# Remote-controlled water rescue stretcher

**Who needs it and why**
- Fire brigades and lifeguard services. Today a rescuer swims out, or waits for a boat.
- They need a small uncrewed electric boat that is thrown in, steered to a casualty by radio and driven back with the casualty lying on it.
- Stations run the craft for years and repair it themselves.

**Carrying and floating**
- One adult of 75 kg, lying down, clear of the water.
- An exhausted person gets aboard from the water without climbing.
- With the casualty lying aboard, it stays upright when someone pulls down with 100 N on one side.
- It stays afloat with its hull holed.

**Driving**
- At least 4 m/s empty and 1.5 m/s loaded; turns on the spot.
- 36 V supply, 2,900 W at full throttle, 0.85 h of mixed running per charge.
- Radio reach 800 m; thrust stops within 2 s of losing the signal.

**Size and handling**
- Store rack: 1,900 x 850 x 360 mm.
- At most 40 kg, so that two people can launch it.
- Four people carry it ashore with the casualty aboard; each grip takes 300 N.

**Safety and environment**
- Sea and fresh water, sun, sand, rocky banks.
- IP67.
- A 12 mm test finger must not reach anything that turns.
- Seen and heard at night.
- Warmed lying surface, never above 45 °C.

**Upkeep**
- Charged without opening the craft.
- Batteries and drive changed at the station with hand tools.

**Volume and cost**
- 300 a year.
- Build cost aim: €4,000 each, tooling included over three years.
- Processes and suppliers are open.

The designer's answer:

**A casualty longer than the boat**

I start with the rack. An adult of 1,750 mm plus some 350 mm of bow makes 2,100 mm, and the rack gives 1,900. So no fixed deck can support the whole body. I support head and trunk on a mat of 1,020 x 396 mm, and the legs trail over an open stern. That also gives the way aboard: the casualty slides on from behind.

Ashore, four bearers lift at most 40 + 75 kg, or 115 x 9.81 / 4 = 282 N each if they share it evenly, so the 300 N grip is a real load. Afloat, I expect about 36 kg of craft and 75 kg of casualty, which need 111 litres.

A plain board would carry that, but nothing would keep a limp person on it. An inflatable is lighter, but rocky banks puncture it and the drives would still need a rigid frame. I choose a rigid hull: two floats joined round the bow, with a sunken deck 170 mm above the keels. A flat bottom runs between the floats right to the transom. The craft displaces 173 litres, tubes included, and the beam is 755 mm.

**Pumps that must not suck air**

Open propellers are out, with people in the water. One central pump for the whole thrust would need √2 times the diameter, 113 mm instead of 80. It would lie at the open stern, where the casualty slides on and his legs trail, and it would need a steering nozzle. Two reversible pumps, one behind each float, steer by their difference in thrust. They stand 299 mm off the centreline, so 160 N ahead on one side gives 48 N m of turn even at rest.

The obvious place for each pump is the axis of its tube, 141 mm up. There the 80 mm impeller would reach from 101 to 181 mm, and I estimate that the water stands only about 100 mm high there when the craft is empty. So each pump hangs 80 mm lower, in a belly under the tube, and is swung 11° outboard. Closed-cell foam fills the tube above the waterway, 2.4 litres a side.

Each pump takes about 2.3 N m at 5,000 rpm, which is 1,200 W at the shaft. The bought motor gives 0.058 N m/A, so it draws 40 A; it is rated at 2.5 N m and limited to 3.2 N m at 55 A. No gearbox is needed. The 3 mm drive pin sees 3.2 N m / 10 mm = 320 N on each shear face. The impeller's thrust and its nut's clamping, at most 2.5 N m / (0.2 x 8 mm) = 1,560 N, bear on it too, which brings it to about 130 MPa. Two 6000 bearings carry the 10 mm shaft. With a catalogue rating of 4.6 kN and an equivalent load under 300 N, the thrust bearing lasts some 12,000 h, so the lip seals will wear out first. The impeller's thrust ahead passes through two circlips and then presses pod, mounting ring and float end together, so no small screw carries it.

The pod is an aluminium extrusion with three fins, turned and closed by two turned caps. The water round it takes the motor's loss of about 240 W. A zinc anode protects each pod. Tube and nozzle are injection moulded in PA6-GF30, and the impellers are milled from 6061 and hard anodised. Only the impellers differ between port and starboard, so a station stocks one spare pod.

Slots 7.5 mm wide guard the intake. A ring in the nozzle leaves 8 mm gaps astern.

**A cheap mould, and what it leaves open**

At 300 hulls a year a blow mould would eat too much of the €4,000. I rotomould the hull in HDPE, 4.5 mm thick, in a plain two-part mould. That mould can't form handle eyes or hold inserts. So each of the six handles is welded from two identical injection-moulded halves and fused into blind sockets. The 76 threaded inserts sit in polyethylene bosses that are spin-welded through the wall, which closes the skin again.

Polyethylene creeps and moves with heat, so no cover relies on screw tension to set its seal. Each insert under a cover has a collar as a hard stop: 3 mm sponge closes to 2 mm under hatch, cooling plate and beacon. Under the bow panel and at the float ends, where the hull gives more, softer 6 mm sponge closes to 4 mm.

For a holed hull I count the foam: four logs in the floats (22.8 litres), two pillars (4.5), three bearers (2.0) and the tube cores (4.8), or 34 litres.

**Power under the casualty**

Batteries in the floats would need two hatches to keep tight. Both 36 V, 18 Ah packs lie instead in an aluminium tray on the centreline, under a 640 x 370 mm hatch that the mat hides. The tray is screwed to a ledge round the opening and stands on the foam bearers, so its walls lead the deck's load into the bottom.

Each pack feeds its own fuse, contactor and controller. The packs are never paralleled, and a fault in one side's power circuit leaves the other drive alive. The controllers sit on an aluminium plate, flush with the bottom and wetted from below.

The control board hangs in a sealed tub in the bow, under a plastic panel. The aerial stands inside the beacon's lens, the best height on board. A 48 W heating pad lies on the mat's foam under a 1 mm rubber facing, where head and chest rest.

**Wires, building and mending**

The only cable outside the sealed hull is the heater's short lead, in a well under the mat. Motor leads leave each pod through a potted gland straight into the dry float. Besides the aerial's, the eight leads to the control tub differ in thread, pins or coding, so none can be swapped, and each has enough slack for the tub to be lifted out.

Inserts and handles go in first, then the foam, then the thrusters, each pod having been run on the bench. Bow fittings, cooling plate, tray, control tub and packs follow, and last hatch, mat and lifeline. To reach a pump, a station undoes fifteen screws and slides the tube off. To reach the packs, it peels off the mat and undoes twenty hatch screws. That is slow, but charging goes through two sockets on the bow, so it is rare.

**Check against the brief**

- Size: met, at 1,700 x 755 x 320 mm as modelled; the folded leg rest and fuller floats must stay within the rack too.
- Mass: to be weighed. The specification says 31 kg; my own sum with cables is nearer 36. Both are under 40, but the leg rest and fuller floats must share the 4 kg that are left.
- 75 kg clear of the water: missed. An adult of 1,750 mm with his head at the mat's front trails his legs, and I estimate that the water then stands 25 mm over the mat's aft edge. A foam leg rest of 1,750 - 1,020 = 730 mm must fold out and be locked astern before launch, buoyant enough to lift that edge clear; its volume has to be worked out, and it costs mass and speed.
- Boarding: to be tested. About 32 kg of dry weight on the mat's aft end would up-end the craft, so the casualty must slide on while still half afloat. The leg rest's volume must also keep the craft from up-ending under his full weight as he slides on.
- Side pull: to be tested. 100 N at the float's edge is 38 N m, against an estimated 48 N m of righting moment with the casualty's weight at mid-mat. With his head at the mat's front it lies further aft, and the moment there has yet to be worked out. If the casualty sits up, only about 19 N m is left. The same pull would then capsize it, so the floats need more volume outboard, until over 100 N x 425 mm = 42.5 N m is left at the rack's full width; that costs mass.
- Afloat when holed: to be tested; I estimate 20 kg to spare.
- Speed: to be tested. The pumps should give 150 N together at 5 m/s.
- Turning on the spot: to be tested. A reversed pump gives only about 20 N, so without driving ahead the turn has 2 x 20 N x 299 mm = 12 N m. Astern and empty, the nozzles are barely covered and draw air at more than gentle throttle. Leg rest and fuller floats must not lift them further, so their added volume belongs above the empty craft's waterline; a sum must show that enough fits there.
- Supply and power: 36 V is met, the power is to be measured. The drives should take 2 x 36 V x 40 A = 2,880 W, and controls, beacon and heater up to 36 V x 2.6 A = 94 W more. To keep all within 2,900 W, full throttle must be trimmed to 38 A a side.
- Running time: to be tested. 1,296 Wh lasts 0.85 h at a mean of 1,525 W; full throttle empties the packs in 27 minutes.
- Radio reach and stop on lost signal: to be tested; the stop is set to one second.
- Grips: to be tested. 300 N at mid-grip gives only 300 x 145 / 4 / 2,170 = 5 MPa in the handle, but the welds and the hull's skin round the sockets need a pull test. It should go beyond 300 N: with the casualty's weight at mid-mat and bearers at the front and rear handles, the rear two take about 340 N each. With his head at the mat's front his weight lies some 260 mm further aft, which adds 75 x 9.81 x 260 / 856 / 2 = 112 N to each. A leg rest of up to 4 kg, its middle 1,359 mm behind the front handles, adds 4 x 9.81 x 1,359 / 856 / 2 = 31 N more, which makes 483 N. So the handles are laid out for 500 N, which gives 500 x 145 / 4 / 2,170 = 8 MPa in them, about a third of what polyethylene yields at when cool. Handles, welds and skin must bear twice that load, 1,000 N, in the pull test, on a hull as warm as the sun makes it. By the same sum that is 17 MPa in the handles, and polyethylene at 60 °C may yield at less, so they may need a thicker wall.
- IP67: to be tested. At 1 m depth the hatch bends by up to 8 mm, and its gasket has to follow; if it can't, the hatch needs ribs or thicker sheet.
- Salt, sun, sand, rocks and being thrown in: to be tested; the buyer has yet to name the height of the throw.
- Test finger: met, with 8 mm as the widest gap.
- Seen and heard: a strobe with a siren is fitted; its range is to be tested.
- Mat at 45 °C: missed in strong sun, otherwise to be tested; the pad has its own thermostat and thermal fuse. Neither holds back the sun, which can heat the black facing past 45 °C, so it must become a pale one or be kept shaded.
- Charging without opening the craft: met, through the bow sockets.
- Changes with hand tools: met for the batteries, with hex keys for twenty hatch and two clamp screws; to be tested for a drive, whose lead has to be drawn through the float and past the tray to its controller.
- Cost: not costed, so the €4,000 isn't shown; parts, labour and tooling spread over 900 craft must be added up before release. The plain hull mould, the common thruster parts and the bought motors, packs and controllers serve it.

The model that follows has neither leg rest nor fuller floats yet. Both hold up its release, and so does the grips' pull test, since a casualty could be tipped out or dropped.

design.py (build123d, millimetres) builds the pieces and their assembly, and ends with product, the parts list, where each made piece names the folder of its shop programs. Its other words: bodies: what moves as one, the first standing still; joins: how the copies of a body hold; joints: a tree, each at 0 in the pose drawn; holds_by: the pair that keeps a setting, or hand, or load; cables: drawn only; order: each copy with the way it comes from, and how far; show: about six seconds of the product at work; carries: the load of its use; yearly: how many are made in a year; spec: the ratings, loads, sizes and flows of such a product; turn: leaves its place by turning; drives: what moves each axis; tools: tool points with their payload; balances: it walks, flies, swims or balances. Part 1 of 3:

FILE: design.py
import functools
import math
from bisect import bisect

from build123d import *

# Remote-controlled rescue stretcher. x runs forward from the stern, y to port, z up from the keel.

UP = (Align.CENTER, Align.CENTER, Align.MIN)  # stands on z = 0
DOWN = (Align.CENTER, Align.CENTER, Align.MAX)  # hangs from z = 0
SIDES = (1, -1)  # port, starboard
PITCH = {3: 0.5, 4: 0.7, 5: 0.8, 8: 1.25, 16: 1.5}  # ISO metric threads
CLEAR = {3: 3.4, 4: 4.5, 5: 5.5, 16: 16.5}  # clearance holes
COUNTERSUNK_HEAD = {3: 6.72, 4: 8.96}  # ISO 10642
# Every thread in the hull is a stainless hexagon insert in a polyethylene boss, which is spin-welded through the wall: it can't turn, and the skin is closed again.
# An M5 one's weld bears 2.7 kN and 20 N m. The hull's mould can't hold inserts itself
INSERTS = {3: (12, 10), 4: (14, 10), 5: (16, 12), 12: (22, 13), 22: (32, 14)}  # by thread: the boss's diameter and length
INSERT_COLLAR = {3: 7, 4: 9, 5: 10}  # the blind ones stand proud as their gasket's stop
INSERT_FLANGE = {3: 16, 4: 20, 5: 21, 12: 28, 22: 42}  # each is spun down under pressure on its flange, which melts into the skin and stops it
INSERT_FLANGE_T, SEAL_FLANGE_T = 0.4, 2  # as melted down: under a gasket, and where a fitting seals on it
GASKET_T, GASKET_GAP = 3, 2  # closed-cell EPDM sponge: free, and squeezed down to the inserts' collars
SOFT_GASKET_T, SOFT_GASKET_GAP = 6, 4  # the same in soft grade 2A1 of ASTM D1056, under the bow panel and on the float ends, where the hull gives between the screws
INSERT_STOP = {3: SOFT_GASKET_GAP, 4: GASKET_GAP, 5: SOFT_GASKET_GAP}  # the collars' heights
GASKET_HOLE = {d: collar + 0.5 for d, collar in INSERT_COLLAR.items()}

# ---------------------------------------------------------------- hull
WALL = 4.5
AXIS_Y, AXIS_Z = 284, 141  # the thruster tubes' axes
PUMP_DROP, PUMP_CANT, BELLY_LESS = 80, 11, 17  # its axis so far from the tube's, and swung so far outboard; the belly's radius so much less than the tube's
FLANK_LEAN = math.degrees(math.asin(BELLY_LESS / PUMP_DROP))
TAIL_X, FLOAT_FLAT = 250, 63
FLOAT_END = TAIL_X + SOFT_GASKET_GAP
TAPER_X, FULL_X, RISE_X, BOW_X = 385, 590, 980, 1232  # the floats grow to full size, run straight, lift their keels, then turn about BOW_X
BOW_RUN = 480  # stations round a quarter of the bow
DECK_X, DECK_Z, DECK_HALF, DECK_EDGE, DECK_BLEND = 324, 170, 296, 12, 8
# A flat bottom runs at full depth to the transom: the craft displaces 173 litres, 47 of them aft of x 600. In still fresh water, empty, it trims 3 degrees,
# with its intakes 55 under water and its thrust 20 over the centre of buoyancy. With 75 kg at mid-mat it trims 4 degrees and rights itself with up to 48 N m, to 38 degrees of heel.
# It bears 100 kg from x 870 forward; whoever lies further aft than x 730 trails his legs in the water
FLOOR_Z, RAKE_X, RAKE_ANGLE, KNUCKLE_R = 22, 1240, 8, 600  # the flat bottom between the floats' keels, and its rise to the bow
SUMP_END, SUMP_W, SUMP_H, SUMP_EDGE, SUMP_SLOPE = 790, 100, 40, 16, 38  # a centre keel to stand on, in which the bilge water gathers
# Control polygons (out from the centreline, height): from the keel outboard, over the top and down the inboard side
TAIL = [(310, 9), (338, 25), (350, 54), (351, 86), (351, 117), (352, 141), (349, 162), (339, 181), (324, 196), (305, 206), (284, 209), (263, 206), (244, 196), (229, 181), (219, 162), (216, 141), (222, 113), (238, 76), (255, 36), (277, 13)]
AFT = [(300, -4), (343, 10), (359, 70), (366, 135), (358, 168), (342, 194), (325, 215), (314, 227), (307, 239), (296, 240), (279, 240), (262, 240), (251, 239), (244, 227), (233, 213), (216, 190), (201, 162), (198, 127), (220, 65), (254, 10)]
MID = [(300, -5), (352, 10), (369, 70), (381, 133), (372, 170), (350, 200), (326, 223), (313, 232), (307, 245), (296, 245), (279, 245), (262, 245), (251, 245), (245, 232), (233, 217), (214, 191), (194, 161), (190, 123), (205, 65), (248, 10)]
FORE = [(298, 0), (350, 15), (369, 73), (381, 133), (372, 170), (350, 200), (326, 223), (313, 232), (307, 245), (296, 245), (279, 245), (262, 245), (251, 245), (245, 232), (233, 217), (214, 191), (194, 161), (190, 123), (205, 68), (246, 15)]
CREASE = [(298, 4), (350, 19), (371, 75), (384, 132), (374, 166), (351, 195), (328, 217), (313, 227), (305, 239), (293, 240), (275, 242), (254, 242), (237, 241), (227, 230), (219, 214), (210, 190), (192, 161), (187, 123), (203, 71), (245, 19)]  # the foredeck's lip steps out of the float's inner face
CHEEK = [(298, 12), (352, 27), (378, 79), (395, 131), (381, 160), (357, 184), (333, 202), (315, 214), (300, 223), (284, 228), (265, 233), (247, 236), (233, 236), (222, 226), (211, 211), (196, 188), (181, 160), (177, 123), (196, 77), (242, 27)]
SHOULDER = [(298, 23), (358, 39), (403, 86), (429, 129), (415, 162), (384, 182), (349, 196), (320, 206), (296, 213), (274, 219), (252, 224), (230, 228), (210, 228), (194, 219), (184, 204), (174, 184), (163, 159), (160, 123), (184, 83), (238, 39)]
NOSE = [(298, 34), (372, 51), (446, 94), (478, 135), (465, 173), (428, 191), (385, 200), (345, 208), (305, 214), (268, 219), (235, 223), (205, 227), (182, 227), (166, 218), (158, 203), (150, 183), (142, 158), (140, 123), (168, 88), (232, 51)]
SECTIONS = {TAIL_X: TAIL, TAPER_X: AFT, FULL_X: MID, RISE_X: MID, BOW_X: FORE, BOW_X + BOW_RUN // 10: CREASE, BOW_X + BOW_RUN // 4: CHEEK, BOW_X + BOW_RUN // 2: SHOULDER, BOW_X + BOW_RUN: NOSE}
STATIONS = sorted({*SECTIONS, BOW_X + 3 * BOW_RUN // 4})
SEAT_SLOPE, PANEL_SLOPE = 30, 45  # sides of the moulded seats
NOTCHES, NOTCH_EDGE = [(1646, 194, 34), (1548, 345, 55)], 10  # x, y, radius of the scallops in the bow's edge
SOCKETS, SOCKET_R, SOCKET_DEEP = [(856, 364), (1280, 364)], 18, 5  # round recesses in the flanks, for fender or tow eyes
STRAKE_Y, STRAKE_X, STRAKE_R, STRAKE_HIGH = 85, ((1090, 1170), (1310, 1400)), 60, 4  # ribs ahead of the centre keel
DRAIN_Z = 27  # in the transom, over the centre keel

HANDLE_D, HANDLE_PITCH, HANDLE_BEND, HANDLE_SPLAY = 33, 145, 28, 12  # the hull's two-part mould can't form their eyes: each is two like injection mouldings, hot-plate welded together and into the hull
HANDLE_HIGH, FOOT_D, HANDLE_SUNK = 60, 45, 1.5
BOW_FOOT_LIFT, MOUND_D, MOUND_H, MOUND_SLOPE = (-1.5, 10.5), 55, 35, 28  # each bow handle's front foot stands on a mound
HANDLE_WALL, SPIGOT_D, SPIGOT_L, SPIGOT_TAPER, SPIGOT_EDGE, SOCKET_LEAD = 3.5, 31, 16, 10, 6, 1  # both feet are fused into blind sockets
PEG_X, PEG_D, PEG_L, PEG_BOSS_D, PEG_PLAY, PEG_DRAFT = 30, 2.8, 6, 7, 0.2, 2  # a peg in each half finds a hollow boss in the other
HANDLE_Y, HANDLE_X = 279, (470, 904, 1326)

# ---------------------------------------------------------------- deck
MAT_X, MAT_L, MAT_W, MAT_T = 332, 1020, 396, 4
SKIN_T = 1  # the mat's rubber facing, with the heater between it and the foam
MAT_NOSE, MAT_CUT, MAT_BOW = 224, 90, 7  # width of its front edge, length and bulge of its cut corners
HATCH_X, HATCH_L, HATCH_W, HATCH_R, HATCH_T = 722, 640, 370, 15, 3.04  # under the mat
HATCH_RIM, HATCH_HOLE, OPENING_R = 23, 5.5, 12  # its holes are wide, because the hull grows more than it in the sun
HATCH_WINDOW = (HATCH_L - 2 * HATCH_RIM, HATCH_W - 2 * HATCH_RIM)  # in its gasket
HATCH_OPENING, LEDGE_DEEP, LEDGE_SLOPE = (580, 274), 5, 38  # the tray's brims are screwed to a ledge inside the gasket, and prop it
HATCH_SCREWS = [((HATCH_L - HATCH_RIM) * i / 6, (HATCH_W - HATCH_RIM) * j / 4) for i in range(-3, 4) for j in range(-2, 3) if abs(i) == 3 or abs(j) == 2]
HEATER_X, HEATER_L, HEATER_W, HEATER_T = 1055, 540, 240, 0.4  # under the chest, where the deck stays dry
HEATER_LEAD, HEATER_BOSS, HEATER_PLUG = (1289, 10), 12, (22, 5)  # the angled plug's reach and height
WELL_X, WELL, WELL_DEEP, WELL_SLOPE, WELL_EDGE, WELL_SOCKET = 1304, (52, 124, 14), 23, 60, 3, (1312, 43)  # holds the heater's plug
TAPE_L, TAPE_W, TAPE_T, TAPE_Y = 540, 25, 2.3, 135  # hook and loop: the mat peels off it to free the hatch
HOOKS_X, HOOKS_L, HOOKS_T, HOOKS_SLOPE = (360, 1235), 340, 1, 18  # the same across the deck, in shallow seats
FOAM_X, FOAM_L, FOAM_W, FOAM_GAP, FOAM_SQUEEZE = 1150, 160, 100, 90, 2  # pillars of reserve buoyancy, which also prop the deck
ROPE_D, FERRULE_AT, FERRULE_D, FERRULE_L = 6, (1312, -322), 10, 16  # the lifeline, and the sleeve that is crimped on behind its knot
LOG_X, LOG_L, LOG_D = 447, 550, 115  # two foam logs in each float
LOG_AT = [(281, 177), (295, 63)]  # y, z: the lower one drops into its keel and wedges the upper one into its crown

# ---------------------------------------------------------------- bow
PANEL_X, PANEL_Z, PANEL_TILT = 1484, 217, 7.5  # its underside
PANEL_L, PANEL_W, PANEL_T, PANEL_R, PANEL_EDGE = 124, 244, 6, 14, 1
PANEL_FRONT_BOW, PANEL_SIDE_BOW = 13, 6
PANEL_SCREWS = [(x, side * y) for x, y in ((-54.5, 68), (0, 120), (62, 68)) for side in SIDES]
BOX_X, BOX_L, BOX_W, BOX_DEEP, BOX_WALL, BOX_DRAFT = 4, 74, 194, 48, 2, 1.5
BOX_SEAL = (2, 16.5)  # the panel's gasket, from and to so far outside the tub: on its flange and on the hull
BOX_FLANGE, BOX_FLANGE_T, BOX_PLAY, BOX_FILLET = 7, 2.5, 1, 1
LEAD_THREAD, LEAD_GRIP, LEAD_PLUG_D, LEAD_PLUG_L = 8, 6, 9.6, 32  # M8 x 1 to IEC 61076-2-104: a plug passes every hole that its lead does
BULKHEAD_L, BULKHEAD_HEAD, BULKHEAD_NUT = 13, 7, 2.5  # their sockets in the tub's floor
COAX_THREAD, COAX_PITCH, COAX_PLUG_L, COAX_AT = 6.35, 0.706, 20, (0, -83)  # SMA, 1/4-36
BOARD_L, BOARD_W, BOARD_T, BOARD_R, BOARD_HOLE = 62, 120, 1.6, 3, 3.2
BOARD_SCREWS = [(i * 26, j * 33) for i in SIDES for j in SIDES]
BOSS_D, BOSS_H, BOSS_PILOT = 6, 9, 2.3
BOARD_Z = BOX_WALL + BOSS_H - BOX_DEEP
PLUG_Y, PLUG_H = 51, 11  # JST XH
RADIO_AT, RADIO_SIZE, RADIO_JACK = (-20.5, -3), (15, 26.5, 3), (-24, -13)
# What each socket of the board serves: its ways, the end of the board, its place along that end. No two at one end are alike, and the pigtails don't reach the other
PLUGS = {"supply": (6, 1, -18.5), "port drive": (3, 1, -3), "switch": (2, 1, 8), "heater": (4, 1, 20), "contactor": (2, -1, -22), "starboard drive": (3, -1, -11), "beacon": (4, -1, 2), "leak": (6, -1, 18.5)}
BULKHEADS = {use: (15 * along, end * (62 + 12 * abs(along))) for (use, (_, end, _)), along in zip(PLUGS.items(), (-1.5, -0.5, 0.5, 1.5) * 2)}
# Each lead's plug fits one socket only: its thread, pins and coding. The M5 one is to IEC 61076-2-105, codings D and P to IEC 61076-2-114
CODINGS = {"supply": (8, 4, "A"), "port drive": (8, 6, "A"), "switch": (8, 3, "A"), "heater": (8, 4, "D"), "contactor": (8, 4, "P"), "starboard drive": (8, 8, "A"), "beacon": (8, 5, "B"), "leak": (5, 3, "A")}
CODE_KEY, LEAD_PITCH, LEAD_FLATS = {"A": 0, "B": 15, "D": 30, "P": 45}, {8: 1, 5: 0.5}, {8: 11, 5: 8}
BOX_HOLES = [*((p, CODINGS[use][0] + 0.2) for use, p in BULKHEADS.items()), (COAX_AT, 6.5)]
BEACON_AT, BEACON_D, BEACON_BASE, BEACON_FLOOR, BEACON_HIGH = (1623, -59), 96, 20, 4, 120
BEACON_SUNK, BEACON_RIGHTED = 4.5, (-2.5, -2, 0)  # its seat stands more upright than the foredeck
LENS_D, LENS_TOP_D, LENS_DOME, LENS_WALL = 91, 84, 28, 2.5
LENS_BEAD = [(0, 3), (0.5, 3.4), (0.5, 4.4), (0, 6.5)]
BEACON_SCREW_R, BEACON_LEAD, BEACON_CORE, BEACON_GASKET_D = 34, 12, 34, 94
AERIAL_AT, AERIAL_D, AERIAL_L = (33, 0), 10, 92  # it stands inside the lens, the highest place on board
SWITCH_AT, SWITCH_SUNK, COLLAR_D, COLLAR_H = (1607, 90), 3, 44, 3
COLLAR_T, COLLAR_BORE, SWITCH_SEAL = 1.5, 27.4, 2  # the collar's web stops the switch with its O-ring squeezed by a quarter
BEZEL_D, BEZEL_FLATS, BEZEL_H = 30, 24, 4  # the bezel's hexagon stands clear of the collar, for a 24 spanner or socket
FITTINGS, FITTING_D = [(1542, 210), (1572, 156)], 17
FITTING_THREAD, FITTING_L, SWITCH_THREAD = 12, 12, 22  # M12 x 1.5 and M22 x 1

# ---------------------------------------------------------------- battery bay
SHEET_T = 1.52
TRAY_X, TRAY_L, TRAY_W, TRAY_H, TRAY_BRIM = 690, 500, 270, 84, 23  # its walls are the girders under the hatch
BEARER_X, BEARER_W, BEARER_H = (480, 620, 760), 50, 50  # it stands on three bearers across the centre keel, which lead the deck's load into the bottom
LEDGE_Z = DECK_Z - TAPE_T - HATCH_T - GASKET_GAP - LEDGE_DEEP
TRAY_Z = LEDGE_Z + GASKET_GAP - TRAY_H
TRAY_TOP = TRAY_Z + SHEET_T
TRAY_SCREWS = [(x, side * 148) for side in SIDES for x in (465, 570, 680, 790, 900)]
PACK_X, PACK_Y, PACK_L, PACK_W, PACK_H = 599, 67.5, 290, 126, 62
STRAP_L, STRAP_W, STRAP_T, STRAP_RISE = 140, 25, 1.5, 16  # a pack is lifted out by it
PAD_T, PAD_GAP = 4, 3  # free, squeezed
PAD_OUTLINE = (PACK_W - 10, 18, 4)  # small, so that each presses with about 100 N
PAD_Z = 12.5  # the middle of the upright ones, over the tray or the pack's foot
PACK_PLUG, PACK_PLUG_Z, PLUG_SUNK, PLUG_GRIP = (30, 28, 14), 45, 8, 0.02
CHARGE_PLUG, CHARGE_PLUG_Z = (22, 14, 8), 24
BAR_X, BAR_L, BAR_W, BAR_H = (PACK_X - 90, PACK_X + 90), 260, 30, 13
POST_L = PAD_GAP + PACK_H
STANDOFF_D, STANDOFF_L, STOP_L, STUD_D = 7.1, 8, 16, 5  # self-clinching
STOPS = [(PACK_X + end * ((PACK_L + STANDOFF_D) / 2 + PAD_GAP), side * PACK_Y + y) for end in SIDES for side in SIDES for y in (-40, 0, 40)]
COOLER_X, COOLER_L, COOLER_W, COOLER_T, COOLER_R, COOLER_EDGE = 950, 162, 180, 12, 13, 2
COOLER_OPENING, COOLER_THREAD, COOLER_SUNK, COOLER_SLOPE = (112, 130), 8.2, 14, 35  # it lies flush with the bottom
COOLER_Z = FLOOR_Z + COOLER_SUNK
DRIVE_Y, DRIVE_BODY, DRIVE_EARS = 36, (84, 52, 26), 47
DRIVE_PLUG_X, MOTOR_PLUG_D = 26, 18
COOLER_SCREWS = [(i * 68, y) for i in SIDES for y in (-77, -DRIVE_Y, 0, DRIVE_Y, 77)] + [(0, j * 77) for j in SIDES]
DRIVE_SCREWS = [(i * DRIVE_EARS, j * DRIVE_Y) for j in SIDES for i in SIDES]
GROOVES, GROOVE_W, GROOVE_DEEP = [j * y for j in SIDES for y in (12, 24, 48, 60)], 7.94, 6
EAR_T, POST_H, BOOT_D = 5, 10, 13  # of every electrical unit
# Units on the tray: body, ear from the middle, terminals, and where the copies stand
MAIN_FUSE = ((50, 22, 16), (31, 0), [(-15, 0), (15, 0)], [(826, side * 84) for side in SIDES])
CONTACTOR = ((44, 44, 40), (28, 0), [(-12, 0), (12, 0)], [(826, side * 34) for side in SIDES])
CONTROL_FUSE = ((56, 54, 16), (0, 33), [(18, 19), (18, -19), (-19, 0), (0, 19), (0, -19)], [(903, 0)])  # port pack, starboard pack, common negative, port bus, starboard bus
CHARGE_FUSE = ((50, 22, 16), (31, 0), [], [(826, side * 114) for side in SIDES])
HEATER_SUPPLY = ((50, 50, 20), (0, 31), [], [(905, 88)])
PROBE_AT, PROBE_REACH, PROBE_D, PROBE_TIP = (446, 0), 16, 10, WALL + 10  # it hangs behind the tray, down into the sump
STANDOFFS = [(x + i * ear[0], y + i * ear[1]) for _, ear, _, spots in (MAIN_FUSE, CONTACTOR, CONTROL_FUSE, CHARGE_FUSE, HEATER_SUPPLY) for x, y in spots for i in SIDES] + [PROBE_AT]
UNIT_Z = TRAY_Z + STANDOFF_L

# ---------------------------------------------------------------- thruster: z forward from the stern along the pump's axis, +Y up to the tube's
DUCT_AFT, DUCT_FLARE, DUCT_END = 5, 248, 258
DUCT_R, DUCT_TAPER, DUCT_WALL, FLARE_R, FLARE_L = 62.6, 1.35, 3, 71.6, 5
FIN_SCREW_Z, CORE_ANGLES = (122, 141), (0, 90, 180)  # pairs of screws round the tube hold its foam core
COLLAR_Z, COLLAR_ANGLES = 239.5, (18, 90, 162)
FLANK_SCREW, BELLY_ANGLES = 28, (234, 306)  # the collar's lower screws: up each flank, and round the belly
INTAKE_X, INTAKE_Z, INTAKE_R = (6, 36), (94, 228), 6  # underneath
GRILLE_Z, GRILLE_L, GRILLE_R, GRILLE_T, GRILLE_ARC = 88, 159, 51.5, 1.9, 112
SLOT_ANGLES, SLOT_ARC, SLOT_ROWS = [j * (12 + 10.8 * k) for j in SIDES for k in range(4)], 8.2, [(7 + 34 * k, 38 + 34 * k) for k in range(4)]  # gaps of 7.5
SEAT_PLAY = 0.2  # of the fins in the duct's taper
# Everything inside the duct
CORE_AFT, CORE_FOOT = 20, 26  # closed-cell foam fills the tube over the waterway: 2.4 litres of buoyancy, right aft
CORE_ROOF = [(39.5, CORE_AFT), (43, 51), (44.2, 89), (55, 102), (55, 150), (39, 232)]  # radius and z of the waterway's roof
STRIP_L, STRIP_W, STRIP_T = 32, 9.525, 7.938  # tapped strips, bonded into its pockets
RING_FRONT, RING_L, RING_WEB, RING_R, RING_RIM = TAIL_X, 17, 7.5, 65, 7.5
RING_POCKET, RING_GROOVE, RING_SEAL_R = 3.5, 245, 63.4  # the pod's seat; the groove for the O-ring that keeps air out of the intake
RING_SCREW_R, RING_ANGLES, RING_LOW_ANGLES, RING_GASKET_R = 46, (0, 45, 90, 135, 180), (50, 130), 56  # round the tube's axis, and round the pod's between its fins
LEAD_R, LEAD_HOLE, FLOAT_HOLE = 20, 10, 24  # the motor's leads run this far over the axis, dry, from the pod into the float; their plug passes the float's hole
POD_GLAND, GLAND_THREAD, GLAND_L = 16, 10.5, 12
POD_SCREW_R, POD_SCREW_ANGLES, POD_THREAD, FACE_SEAL = 23, (20, 160, 270), 9.2, 61  # the pod is screwed to the ring, on an O-ring, and clocked by its gland
POD_D, FIN_T, FIN_TIP, FIN_ROOT, FIN_THREAD, FIN_ANGLES = 68, 8, 47, 2, 9, (30, 150, 270)
PRONG_Z, POD_AFT, FIN_END, RAMP_END, POD_FRONT = 78, 108, 150, 180, 230
ANODE_D, ANODE_T = 20, 6
PRONG_R, PRONG_PILOT, NOZZLE_SCREW_Z = 41.6, 12, 83.5  # the nozzle is pushed over the fins' prongs
TAIL_BORE, STATOR_D, STATOR_Z, STACK, END_TURNS = 56, 60, 129, 50, 7
ROTOR_D, ROTOR_BORE, AIR_GAP = 35, 14, 0.5
KEY_W, KEY_L, KEY_DEEP, HUB_KEY_DEEP, KEY_GRIP = 5, 20, 3, 2.3, 0.02  # DIN 6885 A, tight in the shaft (P9)
CAP_PLAY, CAP_SCREW_IN, CAP_THREAD, CAP_ANGLES = 0.06, 4, 7.5, (55, 125, 225, 315)
MOUTH_STEP, MOUTH_L, MOUTH_RAMP = 0.7, 6.4, 1.6  # the barrel's ends are bored wider, so that the O-rings pass the screw holes unhurt
O_RING, O_GROOVE_W, O_GROOVE_DEEP = 2.5, 3.15, 2
TAIL_AFT, TAIL_FRONT, TAIL_GROOVE, TAIL_HOLE = 80, 121, 116, 11
NOSE_AFT, NOSE_FRONT, NOSE_GROOVE = 216, RING_FRONT - RING_WEB + RING_POCKET, 218.5
SHAFT_D, BEARING_D, BEARING_W, INNER_RING_D = 10, 26, 8, 15.1  # bearing 6000
THRUST_BEARING_Z, FRONT_BEARING_Z, WAVE_H = 103, 218, 1.4
SEAL_D, SEAL_W, SEAL_Z = 22, 7, 83  # DIN 3760 A, with waterproof grease packed between the two
SHAFT_CLIP, ROTOR_CLIP, BORE_CLIP = (9.6, 1, 1.1), (13.4, 1, 1.1), (27.2, 1.2, 1.3)  # DIN 471 and 472: groove's diameter, ring, groove's width
SHAFT_AFT, SHAFT_THREAD, SHAFT_COLLAR, SHAFT_PLAY = 35, 8, 15, 0.03
SHAFT_CENTRE = (1.5, 2.6)  # radius and depth of its centre holes
IMPELLER_D, HUB_D, HUB_Z, HUB_L = 80, 36, 49, 30
BLADES, BLADE_PITCH, BLADE_WRAP, BLADE_L = 4, 96, 68, 17.5
BLADE_ROOT_T, BLADE_TIP_T, BLADE_FILLET, FILLET_SUNK = 4, 2.6, 4.5, 0.2
PIN_D, PIN_GRIP, PIN_L, PIN_SLOT = 3, 0.02, 18, (22, 3.3, 4)  # the slot's length, width, depth
PIN_Z = HUB_Z + HUB_L - PIN_SLOT[2] + PIN_D / 2
WASHER_T = 1.6
TIP_GAP, JET_Z, JET_R, NOZZLE_WALL = 0.5, 14, 36.5, 2.5  # about 160 N of thrust at rest and 75 at 5 m/s, for 2.3 N m
VANES, VANE_T, VANE_L, GUARD_R, GUARD_T, GUARD_L = 5, 2.5, 33, 27.5, 2, 7
AIR_SEAL_T, AIR_SEAL_BORE, AIR_SEAL_SQUEEZE = 5, 77, 0.8  # sponge, stuck to the core's end and squeezed between nozzle and duct, so that the pump draws no air from astern


# ================================================================ helpers
def turned(*profile):
    """A solid turned about Z from (radius, z) corners."""
    with BuildPart() as solid:
        with BuildSketch(Plane.XZ):
            Polygon(*profile, align=None)
        revolve(axis=Axis.Z)
    return solid.part


def band(inner, outer, z, wide):
    return turned((inner, z), (outer, z), (outer, z + wide), (inner, z + wide))


def drill_depth(d, deep):
    """How deep the core hole under a thread of that length is drilled."""
    return deep + 1.5 * PITCH[d] + 0.2


def tapped(d, deep):
    """The room of a blind tapped hole, down from z = 0."""
    core, floor = (d - PITCH[d]) / 2, -drill_depth(d, deep)
    return turned((0, 1), (d / 2, 1), (d / 2, -deep), (core, -deep), (core, floor), (0, floor - 0.6 * core))


def polar(radius, angle, up=0):
    return radius * math.cos(math.radians(angle)), up + radius * math.sin(math.radians(angle))


def pear(r):
    """A thruster's section, about the pump's axis: a tube of radius r, its belly, and flat flanks between them."""
    high, low = ([polar(radius, a, up) for a in (-FLANK_LEAN, 180 + FLANK_LEAN)] for radius, up in ((r, PUMP_DROP), (r - BELLY_LESS, 0)))
    with BuildSketch() as outline:
        with BuildLine():
            ThreePointArc(high[0], (0, PUMP_DROP + r), high[1])
            Line(high[1], low[1])
            ThreePointArc(low[1], (0, BELLY_LESS - r), low[0])
            Line(low[0], high[0])
        make_face()
    return outline.sketch


def pear_body(*profile):
    """A solid of that section through (the tube's radius, z) corners."""
    sections = [Pos(0, 0, z) * pear(r) for r, z in profile]
    with BuildPart() as solid:
        loft(sections, ruled=True)
    return solid.part


def radial(angle, z, radius, lean=0.0):
    """A place on a round wall, looking outward; lean: the wall's taper."""
    return Rot(0, 0, angle) * Pos(radius, 0, z) * Rot(0, 90 + lean, 0)


def at(places, part):
    return [place * part for place in places]


def both(shapes):
    return [twin for shape in shapes for twin in (shape, shape.mirror(Plane.XZ))]


# ================================================================ hull
def polygon_at(s):
    """The control polygon at station s, as complex numbers, blended between the named sections without overshoot."""
    at = list(SECTIONS)
    i = min(max(bisect(at, s) - 1, 0), len(at) - 2)
    h = at[i + 1] - at[i]
    t = (s - at[i]) / h

    def blend(v):
        rate = [(b - a) / (q - p) for a, b, p, q in zip(v, v[1:], at, at[1:])]
        slope = [rate[0] / 2, *(2 * p * q / (p + q) if p * q > 0 else 0 for p, q in zip(rate, rate[1:])), 0]
        return (1 + 2 * t) * (1 - t) ** 2 * v[i] + t * (1 - t) ** 2 * h * slope[i] + t * t * (3 - 2 * t) * v[i + 1] + t * t * (t - 1) * h * slope[i + 1]

    return [complex(*(blend([polygon[n][c] for polygon in SECTIONS.values()]) for c in (0, 1))) for n in range(len(MID))]


def spans_at(s, inset=0.0):
    """The section at station s as a ring of cubic Bezier spans, moved in by inset."""
    p, knots = polygon_at(s), []
    for a, b, c in zip(p[-1:] + p, p, p[1:] + p[:1]):
        way = (c - a) / 2
        curve = ((a - 2 * b + c) / way).imag / abs(way)
        knots.append(((a + 4 * b + c) / 6 + 1j * inset * way / abs(way), way * (1 - inset * curve) / 3))
    return [(a, a + u, b - v, b) for (a, u), (b, v) in zip(knots, knots[1:] + knots[:1])]


def net_at(s, inset):
    """Those spans in space: square to the float, or fanned out round the bow."""
    turn = math.radians(90 * max(s - BOW_X, 0) / BOW_RUN)
    return [[Vector(min(s, BOW_X) + p.real * math.sin(turn), p.real * math.cos(turn), p.imag) for p in span] for span in spans_at(s, inset)]


def height(x, y):
    """The top of floats and foredeck above (x, y)."""
    ahead = max(x - BOW_X, 0)
    out, s = math.hypot(ahead, y), min(x, BOW_X) + BOW_RUN * math.atan2(ahead, abs(y)) * 2 / math.pi
    p = [(1 - t) ** 3 * a + 3 * t * (1 - t) ** 2 * b + 3 * t * t * (1 - t) * c + t**3 * d for a, b, c, d in spans_at(s) for t in (k / 16 for k in range(16))]
    return max(a.imag + (b - a).imag * (out - a.real) / (b - a).real for a, b in zip(p, p[1:]) if b.real <= out < a.real)


def on_skin(x, y, lift=0.0):
    """The plane that touches the hull above (x, y), moved out by lift."""
    normal = Vector(height(x - 3, y) - height(x + 3, y), height(x, y - 3) - height(x, y + 3), 6).normalized()
    return Plane(Vector(x, y, height(x, y)) + normal * lift, (normal.Z, 0, -normal.X), normal)


def handle_plane(x, side=1):
    """Under a handle, through the seats of both its feet."""
    aft, fore = (height(x + way * HANDLE_PITCH / 2, HANDLE_Y) + lift * (x > BOW_X) for way, lift in zip((-1, 1), BOW_FOOT_LIFT))
    return Plane((x, side * HANDLE_Y, (aft + fore) / 2 - HANDLE_SUNK), (HANDLE_PITCH, 0, fore - aft), (aft - fore, 0, HANDLE_PITCH))


def keel(x):
    """Height and slope of the bottom."""
    return FLOOR_Z + max(x - RAKE_X, 0) * math.tan(math.radians(RAKE_ANGLE)), RAKE_ANGLE * (x > RAKE_X)


# Where things sit on the hull
LEDGE = Pos(HATCH_X, 0, LEDGE_Z)
HATCH_SEAT = LEDGE * Pos(0, 0, LEDGE_DEEP)
COOLER_SEAT = Pos(COOLER_X, 0, COOLER_Z) * Rot(180, 0, 0)
WELL_SEAT = Pos(*WELL_SOCKET, DECK_Z - WELL_DEEP)
HOOK_SEATS = [Pos(x, 0, DECK_Z - TAPE_T) for x in HOOKS_X]
PANEL = Pos(PANEL_X, 0, PANEL_Z) * Rot(0, PANEL_TILT, 0)
PANEL_SEAT = PANEL * Pos(0, 0, -SOFT_GASKET_GAP)
BOX = PANEL_SEAT * Pos(BOX_X, 0, 0)
BEACON_SEAT = on_skin(*BEACON_AT, -BEACON_SUNK).location * Rot(*BEACON_RIGHTED)
SWITCH_SEAT = on_skin(*SWITCH_AT, -SWITCH_SUNK).location
FITTING_SEATS = [on_skin(x, side * y, -SEAL_FLANGE_T).location for side in SIDES for x, y in FITTINGS]  # two charge sockets, blank plug, vent
SOCKET_SEATS = [on_skin(x, side * y, -SOCKET_DEEP).location for side in SIDES for x, y in SOCKETS]
DRAIN_SEAT = Pos(DECK_X, 0, DRAIN_Z) * Rot(0, -90, 0)
TUBE = Pos(0, PUMP_DROP)  # the tube's axis, from the pump's
THRUSTERS = [Plane((0, side * AXIS_Y, AXIS_Z), (0, 1, 0), (1, 0, 0)).location * Rot(0, 0, side * PUMP_CANT) * TUBE.inverse() for side in SIDES]
ASTERN = Rot(180, 0, 0)  # turns a thruster's part to look aft
SOLES = [Pos(way * HANDLE_PITCH / 2, 0, 0) for way in (-1, 1)]
HANDLE_SEATS = [handle_plane(x, side).location for side in SIDES for x in HANDLE_X]
PORT_FEET = [place * sole for place in HANDLE_SEATS[:3] for sole in SOLES]
HATCH_NUTS = [HATCH_SEAT * Pos(p) for p in HATCH_SCREWS]
TRAY_NUTS = [Pos(*p, LEDGE_Z) for p in TRAY_SCREWS]
COOLER_NUTS = [COOLER_SEAT * Pos(p) for p in COOLER_SCREWS]
PANEL_NUTS = [PANEL_SEAT * Pos(p) for p in PANEL_SCREWS]
BEACON_SCREWS = [polar(BEACON_SCREW_R, a) for a in (60, 180, 300)]
BEACON_NUTS = [BEACON_SEAT * Pos(p) for p in BEACON_SCREWS]
RING_SCREWS = [polar(RING_SCREW_R, a, PUMP_DROP) for a in RING_ANGLES] + [polar(RING_SCREW_R, a) for a in RING_LOW_ANGLES]
RING_NUTS = [axis * Pos(*p, FLOAT_END) * ASTERN for axis in THRUSTERS for p in RING_SCREWS]
INSERT_SEATS = {3: PANEL_NUTS, 4: HATCH_NUTS + TRAY_NUTS + COOLER_NUTS + BEACON_NUTS, 5: RING_NUTS + SOCKET_SEATS, FITTING_THREAD: [*FITTING_SEATS, WELL_SEAT, DRAIN_SEAT], SWITCH_THREAD: [SWITCH_SEAT]}
# Holes through the wall: place, diameter
HULL_HOLES = [
    *((axis * Pos(0, LEAD_R, FLOAT_END) * ASTERN, FLOAT_HOLE) for axis in THRUSTERS),
    *((BEACON_SEAT * Pos(p), BEACON_LEAD) for p in ((0, 0), AERIAL_AT)),
    *((place, INSERTS[d][0]) for d, places in INSERT_SEATS.items() for place in places),
]
# Openings routed from above or below: middle of the wall, length, width
HULL_OPENINGS = [
    ((LEDGE * Pos(0, 0, -WALL / 2)).position, *HATCH_OPENING),
    ((BOX * Pos(0, 0, -BOX_FLANGE_T - WALL / 2)).position, BOX_L + 2 * BOX_PLAY, BOX_W + 2 * BOX_PLAY),
    (Vector(COOLER_X, 0, COOLER_Z + WALL / 2), *COOLER_OPENING),
]


def floats(inset):
    """Both floats and the bow that joins them: smooth patches from station to station."""
    faces, step = [], 0.0001
    for a, b in zip(STATIONS, STATIONS[1:]):
        rows = [net_at(a, inset), net_at(b, inset)]
        if a != FULL_X:
            pull = lambda s, way: [[p + (q - p) * ((b - a) / 3 / step) for p, q in zip(*pair)] for pair in zip(net_at(s, inset), net_at(s + way * step, inset))]
            rows[1:1] = [pull(a, 1), pull(b, -1)]
        faces += [Face.make_bezier_surface(list(patch)) for patch in zip(*rows)]
    faces.append(Face(Wire([Edge.make_bezier(*span) for span in net_at(STATIONS[0], inset)])))
    return Solid(Shell(faces + [f.mirror(Plane.XZ) for f in faces]))


def sump(inset):
    """The centre keel, bevelled at its sides and front."""
    shrink = 2 * inset * math.tan(math.radians(SUMP_SLOPE / 2))
    with BuildPart() as pad:
        with BuildSketch(Plane.XY.offset(inset)):
            Rectangle(2 * SUMP_END - shrink, SUMP_W - shrink)
        extrude(amount=SUMP_H, taper=SUMP_SLOPE - 90)
        fillet(pad.edges().group_by(Axis.Z)[0] + pad.edges().group_by(Axis.Z)[1], SUMP_EDGE - inset)
        split(bisect_by=Plane.YZ.offset(DECK_X + inset))
    return pad.part


def centre_hull(inset):
    """Deck, bottom and transom between the floats."""
    front, stern, pad = BOW_X + DECK_HALF + 2 * WALL, DECK_X + inset, sump(inset)
    with BuildPart() as body:
        with BuildSketch(Plane.XZ) as profile:
            Polygon((DECK_X, DECK_Z), *((x, keel(x)[0]) for x in (DECK_X, RAKE_X, front)), (front, DECK_Z), align=None)
            fillet(profile.vertices().filter_by_position(Axis.X, DECK_X + 1, front - 1), KNUCKLE_R)
            if inset:
                offset(amount=-inset)
        extrude(amount=DECK_HALF - inset, both=True)
        add(pad)
        fillet([e for e in body.edges(Select.NEW) if e.center().X > stern + 1], 2 * DECK_BLEND + inset)
        fillet([e for e in body.faces().sort_by(Axis.X)[0].edges() if abs(e.center().Y) < DECK_HALF - 2 * WALL], DECK_EDGE - inset)
        with BuildSketch():
            with Locations((BOW_X, 0)):
                Rectangle(front, 2 * front, align=(Align.MIN, Align.CENTER))
                Circle(DECK_HALF + 2, mode=Mode.SUBTRACT)
        extrude(amount=2 * DECK_Z, mode=Mode.SUBTRACT)
    return body.part


def disc(d):
    with BuildSketch() as outline:
        Circle(d / 2)
    return outline.sketch


def oblong(length, width, radius):
    with BuildSketch() as outline:
        RectangleRounded(length, width, radius)
    return outline.sketch


def round_box(out):
    """Length, width and corner radius of a line that far outside the control box's tub."""
    return BOX_L + 2 * out, BOX_W + 2 * out, OPENING_R + out


def panel_outline():
    x, y = PANEL_L / 2, PANEL_W / 2
    with BuildSketch() as outline:
        with BuildLine():
            Line((-x, -y), (-x, y))
            SagittaArc((-x, y), (x, y), PANEL_SIDE_BOW)
            SagittaArc((x, y), (x, -y), PANEL_FRONT_BOW)
            SagittaArc((x, -y), (-x, -y), PANEL_SIDE_BOW)
        make_face()
        offset(amount=-PANEL_R, kind=Kind.INTERSECTION)
        offset(amount=PANEL_R)  # rounds the corners
    return outline.sketch


def seat(place, outline, inset, deep=14, slope=SEAT_SLOPE):
    """What the mould leaves free over a flat seat for a piece of that outline."""
    with BuildPart() as room:
        with BuildSketch(Plane.XY.offset(-inset)):
            add(outline)
            offset(amount=0.5 + inset * math.tan(math.radians(slope / 2)))
        extrude(amount=deep, taper=slope - 90)
    return place * room.part


def end_rounding(inset):
    """What is taken off the float's end to leave a flat with a round edge."""
    edge, end = FLOAT_FLAT - inset * math.tan(math.radians(30)), FLOAT_END + inset
    stub = pear_body((edge, end), (edge + 15, end + 26))
    stub = stub.fillet(DECK_EDGE - inset, stub.faces().sort_by(Axis.Z)[0].edges())
    return THRUSTERS[0] * (pear_body((edge + 20, end - 20), (edge + 20, end + 24)) - stub)


def strake(start, end, inset):
    """A rib along the bottom."""
    z, slope = keel((start + end) / 2)
    with BuildPart() as rib:
        with BuildSketch(Plane.XY):
            SlotCenterToCenter(end - start, 2 * (STRAKE_R - inset))
            split(bisect_by=Plane.ZX)
        revolve(axis=Axis.X, revolution_arc=-180)
        split(bisect_by=Plane.XY.offset(-STRAKE_R / 2), keep=Keep.BOTTOM)
    return Pos((start + end) / 2, STRAKE_Y, z) * Rot(0, -slope, 0) * Pos(0, 0, STRAKE_R - STRAKE_HIGH) * rib.part


def cone(d, deep, slope, out=0.0, above=0.0):
    """d across at z = 0 and narrowing downward by slope; out: grown by so much."""
    r, lean = d / 2 + out / math.cos(math.radians(slope)), math.tan(math.radians(slope))
    return turned((0, above), (r + lean * above, above), (r - lean * (deep + out), -deep - out), (0, -deep - out))


def well(inset):
    room = seat(Pos(WELL_X, 0, DECK_Z - WELL_DEEP), oblong(*WELL), inset, WELL_DEEP + 2, WELL_SLOPE)
    return room.fillet(WELL_EDGE + inset, room.faces().sort_by(Axis.Z)[0].edges())


def foot_socket(inset):
    room = cone(SPIGOT_D, SPIGOT_L, SPIGOT_TAPER, inset, above=1)
    return room.fillet(SPIGOT_EDGE + inset, room.faces().sort_by(Axis.Z)[0].edges())


@functools.cache
def hull_form(inset=0.0):
    """The hull as one solid; with inset, the room inside a wall of that thickness."""
    ring, deck = floats(inset), centre_hull(inset)
    form = ring.fuse(deck)
    form = form.fillet(DECK_BLEND + inset, new_edges(ring, deck, combined=form))
    notches = both([Solid.make_cylinder(r + inset, DECK_Z * 2, Plane((x, y, 0))) for x, y, r in NOTCHES])
    notched = form.cut(*notches)
    form = notched.fillet(NOTCH_EDGE - inset, new_edges(form, *notches, combined=notched))
    mound = PORT_FEET[-1] * cone(MOUND_D, MOUND_H + 2 * inset, -MOUND_SLOPE, -inset, above=-inset)
    form = form.fuse(*both([mound, *(strake(*run, inset) for run in STRAKE_X)]))
    paired = [end_rounding(inset)] + [seat(place, disc(d), inset) for places, d in ((PORT_FEET[:-1], FOOT_D), (SOCKET_SEATS[:2], 2 * SOCKET_R), (FITTING_SEATS[:2], INSERT_FLANGE[FITTING_THREAD])) for place in places]
    single = [seat(HATCH_SEAT, oblong(HATCH_L, HATCH_W, HATCH_R), inset, 9), seat(PANEL_SEAT, panel_outline(), inset, slope=PANEL_SLOPE), seat(BEACON_SEAT, disc(BEACON_D), inset), seat(SWITCH_SEAT, disc(COLLAR_D), inset)]
    pockets = [seat(COOLER_SEAT, oblong(COOLER_L, COOLER_W, COOLER_R), inset, COOLER_SUNK + 2, COOLER_SLOPE), well(inset)]
    hooks = [seat(place, oblong(TAPE_W, HOOKS_L, 3), inset, 3, HOOKS_SLOPE) for place in HOOK_SEATS]
    form = form.cut(*both(paired), *single, *pockets, *hooks)
    steps = [seat(BOX * Pos(0, 0, -BOX_FLANGE_T), oblong(*round_box(BOX_FLANGE)), inset, 4, LEDGE_SLOPE), seat(LEDGE, oblong(*(v - 8 for v in HATCH_WINDOW), OPENING_R - 4), inset, LEDGE_DEEP + 1, LEDGE_SLOPE)]
    socket = foot_socket(inset).fuse(cone(SPIGOT_D + 2 * SOCKET_LEAD + inset, SPIGOT_L / 2, 45, inset, above=1))  # inside, the melt fills the corner at its root
    return form.cut(*steps, *both(at(PORT_FEET, socket)))


def make_hull():
    outside, room = hull_form(), hull_form(WALL)
    with BuildPart() as cuts:
        for middle, length, width in HULL_OPENINGS:
            with BuildSketch(Plane(middle)):
                RectangleRounded(length, width, OPENING_R)
            extrude(amount=2 * WALL, both=True)
        for place, d in HULL_HOLES:
            with Locations(place * Pos(0, 0, 1)):
                Cylinder(d / 2, 2 * WALL, align=DOWN)
    with BuildPart() as hull:
        add(outside)
        add(room, mode=Mode.SUBTRACT)
        add(cuts.part, mode=Mode.SUBTRACT)
    return hull.part


def handle_form():
    """An arch over the X axis, with legs that flare to its two soles."""
    r, reach, high, spigots = HANDLE_D / 2, HANDLE_PITCH / 2, HANDLE_HIGH, at(SOLES, foot_socket(0))
    with BuildLine(Plane.XZ) as path:
        FilletPolyline((-reach, 0), (HANDLE_SPLAY - reach, high), (reach - HANDLE_SPLAY, high), (reach, 0), radius=HANDLE_BEND)
    bow = Wire(path.edges().sort_by(Axis.Z)[2:])
    ends = sorted((Plane(bow @ t, (0, 1, 0), (bow % t) * math.copysign(1, (bow % t).Z)) for t in (0, 1)), key=lambda p: p.origin.X)
    with BuildPart() as arch:
        with BuildSketch(ends[0]):
            Circle(r)
        sweep(path=bow)
        for sole, end in zip(map(Plane, SOLES), ends):
            waist = sole.origin + (end.origin - sole.origin) * 0.4
            for origin, way, radius in ((sole.origin, sole.z_dir, FOOT_D / 2), (waist, sole.z_dir + end.z_dir, r + 1.8), (end.origin, end.z_dir, r)):
                with BuildSketch(Plane(origin, Vector(0, 1, 0).project_to_plane(Plane((0, 0, 0), z_dir=way)), way)):
                    Circle(radius)
            loft()
        add(spigots)
    return arch.part


def make_handle_half():
    """A shell that is open in the plane of the arch."""
    outside = handle_form()
    room, root = offset(outside, -HANDLE_WALL), HANDLE_D / 2 - HANDLE_WALL + 0.5
    mouth = PEG_D + PEG_PLAY + 2 * PEG_L * math.tan(math.radians(PEG_DRAFT))
    with BuildPart() as half:
        add(outside)
        add(room, mode=Mode.SUBTRACT)
        split(bisect_by=Plane.XZ)
        for x, start, d in ((-PEG_X, -PEG_L, PEG_D), (PEG_X, 1, PEG_BOSS_D)):
            with BuildSketch(Plane.XZ.offset(start)):
                with Locations((x, HANDLE_HIGH)):
                    Circle(d / 2)
            extrude(amount=root - start, taper=-PEG_DRAFT)
        with BuildSketch(Plane.XZ):
            with Locations((PEG_X, HANDLE_HIGH)):
                Circle(mouth / 2)
        extrude(amount=root - 1, taper=PEG_DRAFT, mode=Mode.SUBTRACT)
    return half.part


# ================================================================ deck
def mat_outline():
    corner, nose = (MAT_L - MAT_CUT, MAT_W / 2), (MAT_L, MAT_NOSE / 2)
    with BuildSketch() as outline:
        with BuildLine():
            Polyline((0, 0), (0, MAT_W / 2), corner)
            SagittaArc(corner, nose, MAT_BOW)
            Line(nose, (MAT_L, 0))
            mirror(about=Plane.XZ)
        make_face()
    return outline.sketch


def make_mat():
    outline = mat_outline()
    with BuildPart() as mat:
        extrude(outline, amount=MAT_T)
        with Locations((HEATER_LEAD[0] - MAT_X, HEATER_LEAD[1])):
            Hole(HEATER_BOSS / 2)
    return mat.part


def make_mat_facing():
    outline = mat_outline()
    with BuildPart() as facing:
        extrude(outline, amount=SKIN_T)
    return facing.part


def make_hatch():
    with BuildPart() as hatch:
        with BuildSketch():
            RectangleRounded(HATCH_L, HATCH_W, HATCH_R)
        extrude(amount=HATCH_T)
        with Locations(*HATCH_SCREWS):
            Hole(HATCH_HOLE / 2)
    return hatch.part


def gasket(outline, window, screws=(), d=4, thick=GASKET_T):
    """Cut from sheet, with room for the insert's collar at each screw."""
    with BuildPart() as cut:
        with BuildSketch():
            add(outline)
            add(window, mode=Mode.SUBTRACT)
            for spot in screws:
                with Locations(spot):
                    Circle(GASKET_HOLE[d] / 2, mode=Mode.SUBTRACT)
        extrude(amount=thick)
    return cut.part


def make_hatch_gasket():
    return gasket(oblong(HATCH_L, HATCH_W, HATCH_R), oblong(*HATCH_WINDOW, OPENING_R), HATCH_SCREWS)


def make_heater():
    """The facing over it passes 26 W/K and the foam under it 1.5. Its lead leaves by a potted boss."""
    with BuildPart() as pad:
        with BuildSketch():
            RectangleRounded(HEATER_L, HEATER_W, HATCH_R)
        extrude(amount=HEATER_T)
        with Locations((HEATER_LEAD[0] - HEATER_X, HEATER_LEAD[1])):
            Cylinder(HEATER_BOSS / 2, HEATER_BOSS + MAT_T, align=DOWN)
    return pad.part


def tape(length, width, thick):
    with BuildPart() as strip:
        with BuildSketch():
            RectangleRounded(length, width, 3)
        extrude(amount=thick)
    return strip.part


BILGE_Z = FLOOR_Z + WALL
FOAM_H = DECK_Z - WALL + FOAM_SQUEEZE - BILGE_Z


def make_foam_block():
    with BuildPart() as block:
        Box(FOAM_L, FOAM_W, FOAM_H, align=UP)
    return block.part


def make_ferrule():
    return band(ROPE_D / 2, FERRULE_D / 2, -FERRULE_L / 2, FERRULE_L)


def make_foam_log():
    with BuildPart() as log:
        Cylinder(LOG_D / 2, LOG_L, align=UP)
    return log.part


# ================================================================ bow
def make_panel():
    outline = panel_outline()
    with BuildPart() as panel:
        extrude(outline, amount=PANEL_T)
        chamfer(panel.faces().sort_by(Axis.Z)[-1].edges(), PANEL_EDGE)
        with Locations(*[(*p, PANEL_T) for p in PANEL_SCREWS]):
            CounterSinkHole(CLEAR[3] / 2, COUNTERSUNK_HEAD[3] / 2, counter_sink_angle=90)
    return panel.part


def make_panel_gasket():
    return gasket(oblong(*round_box(BOX_SEAL[1])), oblong(*round_box(BOX_SEAL[0])), thick=SOFT_GASKET_T)


def make_control_box():
    """A tub that hangs in the foredeck by its flange; the bow panel is its lid."""
    floor = BOX_WALL - BOX_DEEP
    with BuildPart() as box:
        with BuildSketch():
            RectangleRounded(*round_box(BOX_FLANGE))
        extrude(amount=-BOX_FLANGE_T, taper=BOX_DRAFT)
        with BuildSketch():
            RectangleRounded(*round_box(0))
        extrude(amount=-BOX_DEEP, taper=BOX_DRAFT)
        bottom, shoulder = box.faces().filter_by(Plane.XY).sort_by(Axis.Z)[:2]
        fillet(shoulder.inner_wires()[0].edges(), BOX_FILLET / 2)
        fillet(bottom.edges(), BOX_WALL + BOX_FILLET)
        with BuildSketch():
            RectangleRounded(*round_box(-BOX_WALL))
        extrude(amount=floor, taper=BOX_DRAFT, mode=Mode.SUBTRACT)
        fillet(box.faces().filter_by(Plane.XY).sort_by(Axis.Z)[1].edges(), BOX_FILLET)
        with Locations(*[(*p, floor) for p in BOARD_SCREWS]):
            Cone(BOSS_D / 2, BOSS_D / 2 - 0.15, BOSS_H, align=UP)
        fillet([wire.edge() for wire in box.faces().filter_by(Plane.XY).sort_by(Axis.Z)[1].inner_wires()], BOX_FILLET)
        with Locations(*[(*p, floor) for p in BOARD_SCREWS]):
            Cylinder(BOSS_PILOT / 2, BOSS_H, align=UP, mode=Mode.SUBTRACT)
        for spot, d in BOX_HOLES:
            with Locations((*spot, floor)):
                Hole(d / 2, BOX_WALL)
    return box.part


def make_control_board():
    with BuildPart() as board:
        with BuildSketch():
            RectangleRounded(BOARD_L, BOARD_W, BOARD_R)
        extrude(amount=BOARD_T)
        with Locations(*BOARD_SCREWS):
            Hole(BOARD_HOLE / 2)
    return board.part


def board_plug(ways):
    """JST XH at 2.5 pitch: the socket with its keyed plug in it."""
    wide = 2.5 * ways + 2.4
    with BuildPart() as plug:
        Box(wide, 5.8, 7, align=UP)
        Box(wide - 1.8, 4.2, PLUG_H, align=UP)
        with Locations((wide / 2 - 2.2, 2.5, 0), (2.2 - wide / 2, 2.5, 0)):
            Box(0.8, 0.8, 9, align=UP)
    return plug.part

def make_beacon_gasket():
    return gasket(disc(BEACON_GASKET_D), at([Pos(), Pos(AERIAL_AT)], disc(BEACON_LEAD)), BEACON_SCREWS)


def make_beacon_base():
    """The base holds the strobe's driver and the siren; the lens snaps over the bead on its neck."""
    r, neck, well = BEACON_D / 2, LENS_D / 2 - LENS_WALL, LENS_D / 2 - 2 * LENS_WALL - 1
    bead = [(neck + out, BEACON_BASE + z) for out, z in LENS_BEAD]
    body = turned((0, 0), (r, 0), (r, BEACON_BASE - 3), (r - 2, BEACON_BASE), (neck, BEACON_BASE), *bead, (neck, BEACON_BASE + 8), (well, BEACON_BASE + 8), (well, BEACON_FLOOR), (27, BEACON_FLOOR), (26, BEACON_CORE), (0, BEACON_CORE))
    with BuildPart() as base:
        add(body)
        with Locations(*BEACON_SCREWS):
            Hole(CLEAR[4] / 2)
        with Locations(AERIAL_AT):
            Hole(LEAD_THREAD / 2)
        with BuildSketch(Plane.XY.offset(9)):
            with PolarLocations(r, 5, 320, 80, endpoint=True):
                Rectangle(3, 8)
        extrude(amount=3, mode=Mode.SUBTRACT)  # the siren's mouths
    return base.part


def make_flash_tube():
    with BuildPart() as tube:
        with BuildLine(Plane.YZ) as path:
            FilletPolyline((-12, 0), (-12, 56), (12, 56), (12, 0), radius=11.5)
        with BuildSketch():
            with Locations((0, -12)):
                Circle(3)
        sweep(path=path.line)
    return tube.part


def make_aerial():
    r, stem = AERIAL_D / 2, LEAD_THREAD / 2
    return turned((0, -BEACON_FLOOR), (stem, -BEACON_FLOOR), (stem, 0), (r, 0), (r, 10), (r - 2, AERIAL_L), (0, AERIAL_L))


def make_beacon_lens():
    r, top, high = LENS_D / 2, LENS_TOP_D / 2, BEACON_HIGH - BEACON_BASE
    groove = turned(*[(r - LENS_WALL + out, z) for out, z in LENS_BEAD], (r - 2 * LENS_WALL, LENS_BEAD[1][1]))
    with BuildPart() as lens:
        for wall, mode in ((0, Mode.ADD), (LENS_WALL, Mode.SUBTRACT)):
            with BuildSketch(Plane.XZ):
                with BuildLine():
                    Polyline((0, high - wall), (0, 0), (r - wall, 0), (r - wall, 10), (top - wall, high - LENS_DOME))
                    EllipticalCenterArc((0, high - LENS_DOME), top - wall, LENS_DOME - wall, start_angle=0, arc_size=90)
                make_face()
            revolve(axis=Axis.Z, mode=mode)
        add(groove, mode=Mode.SUBTRACT)
        for z in range(20, high - LENS_DOME, 12):  # Fresnel rings
            with Locations((0, 0, z)):
                Torus(r - (r - top) * (z - 10) / (high - LENS_DOME - 10) - 1, 1.4)
    return lens.part


def make_switch_collar():
    with BuildPart() as collar:
        Cylinder(COLLAR_D / 2, COLLAR_H, align=UP)
        chamfer(collar.edges().sort_by(Axis.Z)[-1], 1.5)
        with Locations((0, 0, COLLAR_H)):
            CounterBoreHole(COLLAR_BORE / 2, BEZEL_D / 2 + 0.2, COLLAR_H - COLLAR_T)
    return collar.part


BEZEL_TOP = COLLAR_H - COLLAR_T + BEZEL_H


def make_switch_body():
    """22 mm push button, screwed in from the front by its hexagon."""
    r, rim = SWITCH_THREAD / 2, BEZEL_TOP - BEZEL_H
    body = turned((0, -30), (r - 1, -30), (r - 1, -16), (r, -16), (r, 0), (BEZEL_D / 2, 0), (BEZEL_D / 2, rim), (0, rim))
    with BuildPart() as switch:
        add(body)
        with BuildSketch(Plane.XY.offset(rim)):
            RegularPolygon(BEZEL_FLATS / 2, 6, major_radius=False)
        extrude(amount=BEZEL_H)
        with Locations((0, 0, BEZEL_TOP)):
            Hole(8.6, 8.2)
        with Locations((-5.5, 0, -30), (5.5, 0, -30)):
            Box(0.5, 2.8, 7, align=DOWN)
    return switch.part


def make_switch_button():
    with BuildPart() as button:
        with Locations((0, 0, BEZEL_TOP + 0.3)):
            Cylinder(8.5, 5.5, align=DOWN)
        fillet(button.edges().sort_by(Axis.Z)[-1], 0.5)
    return button.part


def deck_fitting(*top):
    """With an M12 x 1.5 thread, on its sealing ring; its lead is potted into its tail."""
    r = FITTING_THREAD / 2
    return turned((0, -20), (r - 1, -20), (r - 1, -FITTING_L), (r, -FITTING_L), (r, 0), (FITTING_D / 2, 0), (FITTING_D / 2, 2), *top)


def make_charge_socket():
    """Under its cap."""
    return deck_fitting((7, 2.5), (7, 4), (6, 5), (0, 5))


def make_heater_socket():
    return deck_fitting((LEAD_THREAD / 2, 2), (LEAD_THREAD / 2, 2 + LEAD_GRIP), (0, 2 + LEAD_GRIP))


def bulkhead_socket(d, flats):
    """Goes in from inside the tub, with its pigtail on; z = 0 is the floor."""
    with BuildPart() as socket:
        with BuildSketch():
            RegularPolygon(flats / 2, 6, major_radius=False)
        extrude(amount=BULKHEAD_HEAD)
        Cylinder(d / 2, BULKHEAD_L, align=DOWN)
    return socket.part


def lead_plug(d=LEAD_THREAD, length=LEAD_PLUG_L):
    """Screwed home on a socket whose end is z = 0."""
    r, end = LEAD_PLUG_D / 2, length - LEAD_GRIP
    return turned((0, 0), (d / 2, 0), (d / 2, -LEAD_GRIP), (r, -LEAD_GRIP), (r, end - 2), (r - 1.5, end), (0, end))


def contact_face(use, play=0.0):
    """The section of a plug's insert, with a hole for each pin and its keyway."""
    d, pins, code = CODINGS[use]
    with BuildSketch() as face:
        Circle(0.36 * d - play)
        with PolarLocations(0.2 * d, pins):
            Circle(0.04 * d + play, mode=Mode.SUBTRACT)
        with Locations(polar(0.37 * d, CODE_KEY[code])):
            Circle(0.06 * d + play, mode=Mode.SUBTRACT)
    return face.sketch


def coded_socket(use):
    d = CODINGS[use][0]
    body, face = bulkhead_socket(d, LEAD_FLATS[d]), Pos(0, 0, -BULKHEAD_L) * contact_face(use)
    with BuildPart() as socket:
        add(body)
        extrude(face, amount=LEAD_GRIP, dir=(0, 0, 1), mode=Mode.SUBTRACT)
    return socket.part


def coded_plug(use):
    body, face = lead_plug(CODINGS[use][0]), ASTERN * contact_face(use, 0.05)
    with BuildPart() as plug:
        add(body)
        extrude(face, amount=LEAD_GRIP - 1, dir=(0, 0, -1))
    return plug.part


def male_plug():
    """For the female sockets on the tray's units, which no plug of the control box fits."""
    r, end = LEAD_PLUG_D / 2, LEAD_PLUG_L - LEAD_GRIP
    return turned((0, -LEAD_GRIP), (LEAD_THREAD / 2, -LEAD_GRIP), (LEAD_THREAD / 2, 0), (r, 0), (r, end - 2), (r - 1.5, end), (0, end))


def make_heater_plug():
    sleeve = lead_plug(length=3 * LEAD_GRIP)
    with BuildPart() as plug:
        add(sleeve)
        with Locations(Plane.XZ.shift_origin((0, 0, HEATER_PLUG[1]))):
            Cylinder(LEAD_THREAD / 2, HEATER_PLUG[0], align=UP)
    return plug.part


def screw_plug():
    """M12 x 1.5 as DIN 908, on its sealing ring."""
    r, head = FITTING_THREAD / 2, FITTING_D / 2
    return with_socket(turned((0, -FITTING_L), (r - 1, -FITTING_L), (r, 1 - FITTING_L), (r, 0), (head, 0), (head, 2), (head - 1, 3), (0, 3)), 3, 6, 7)
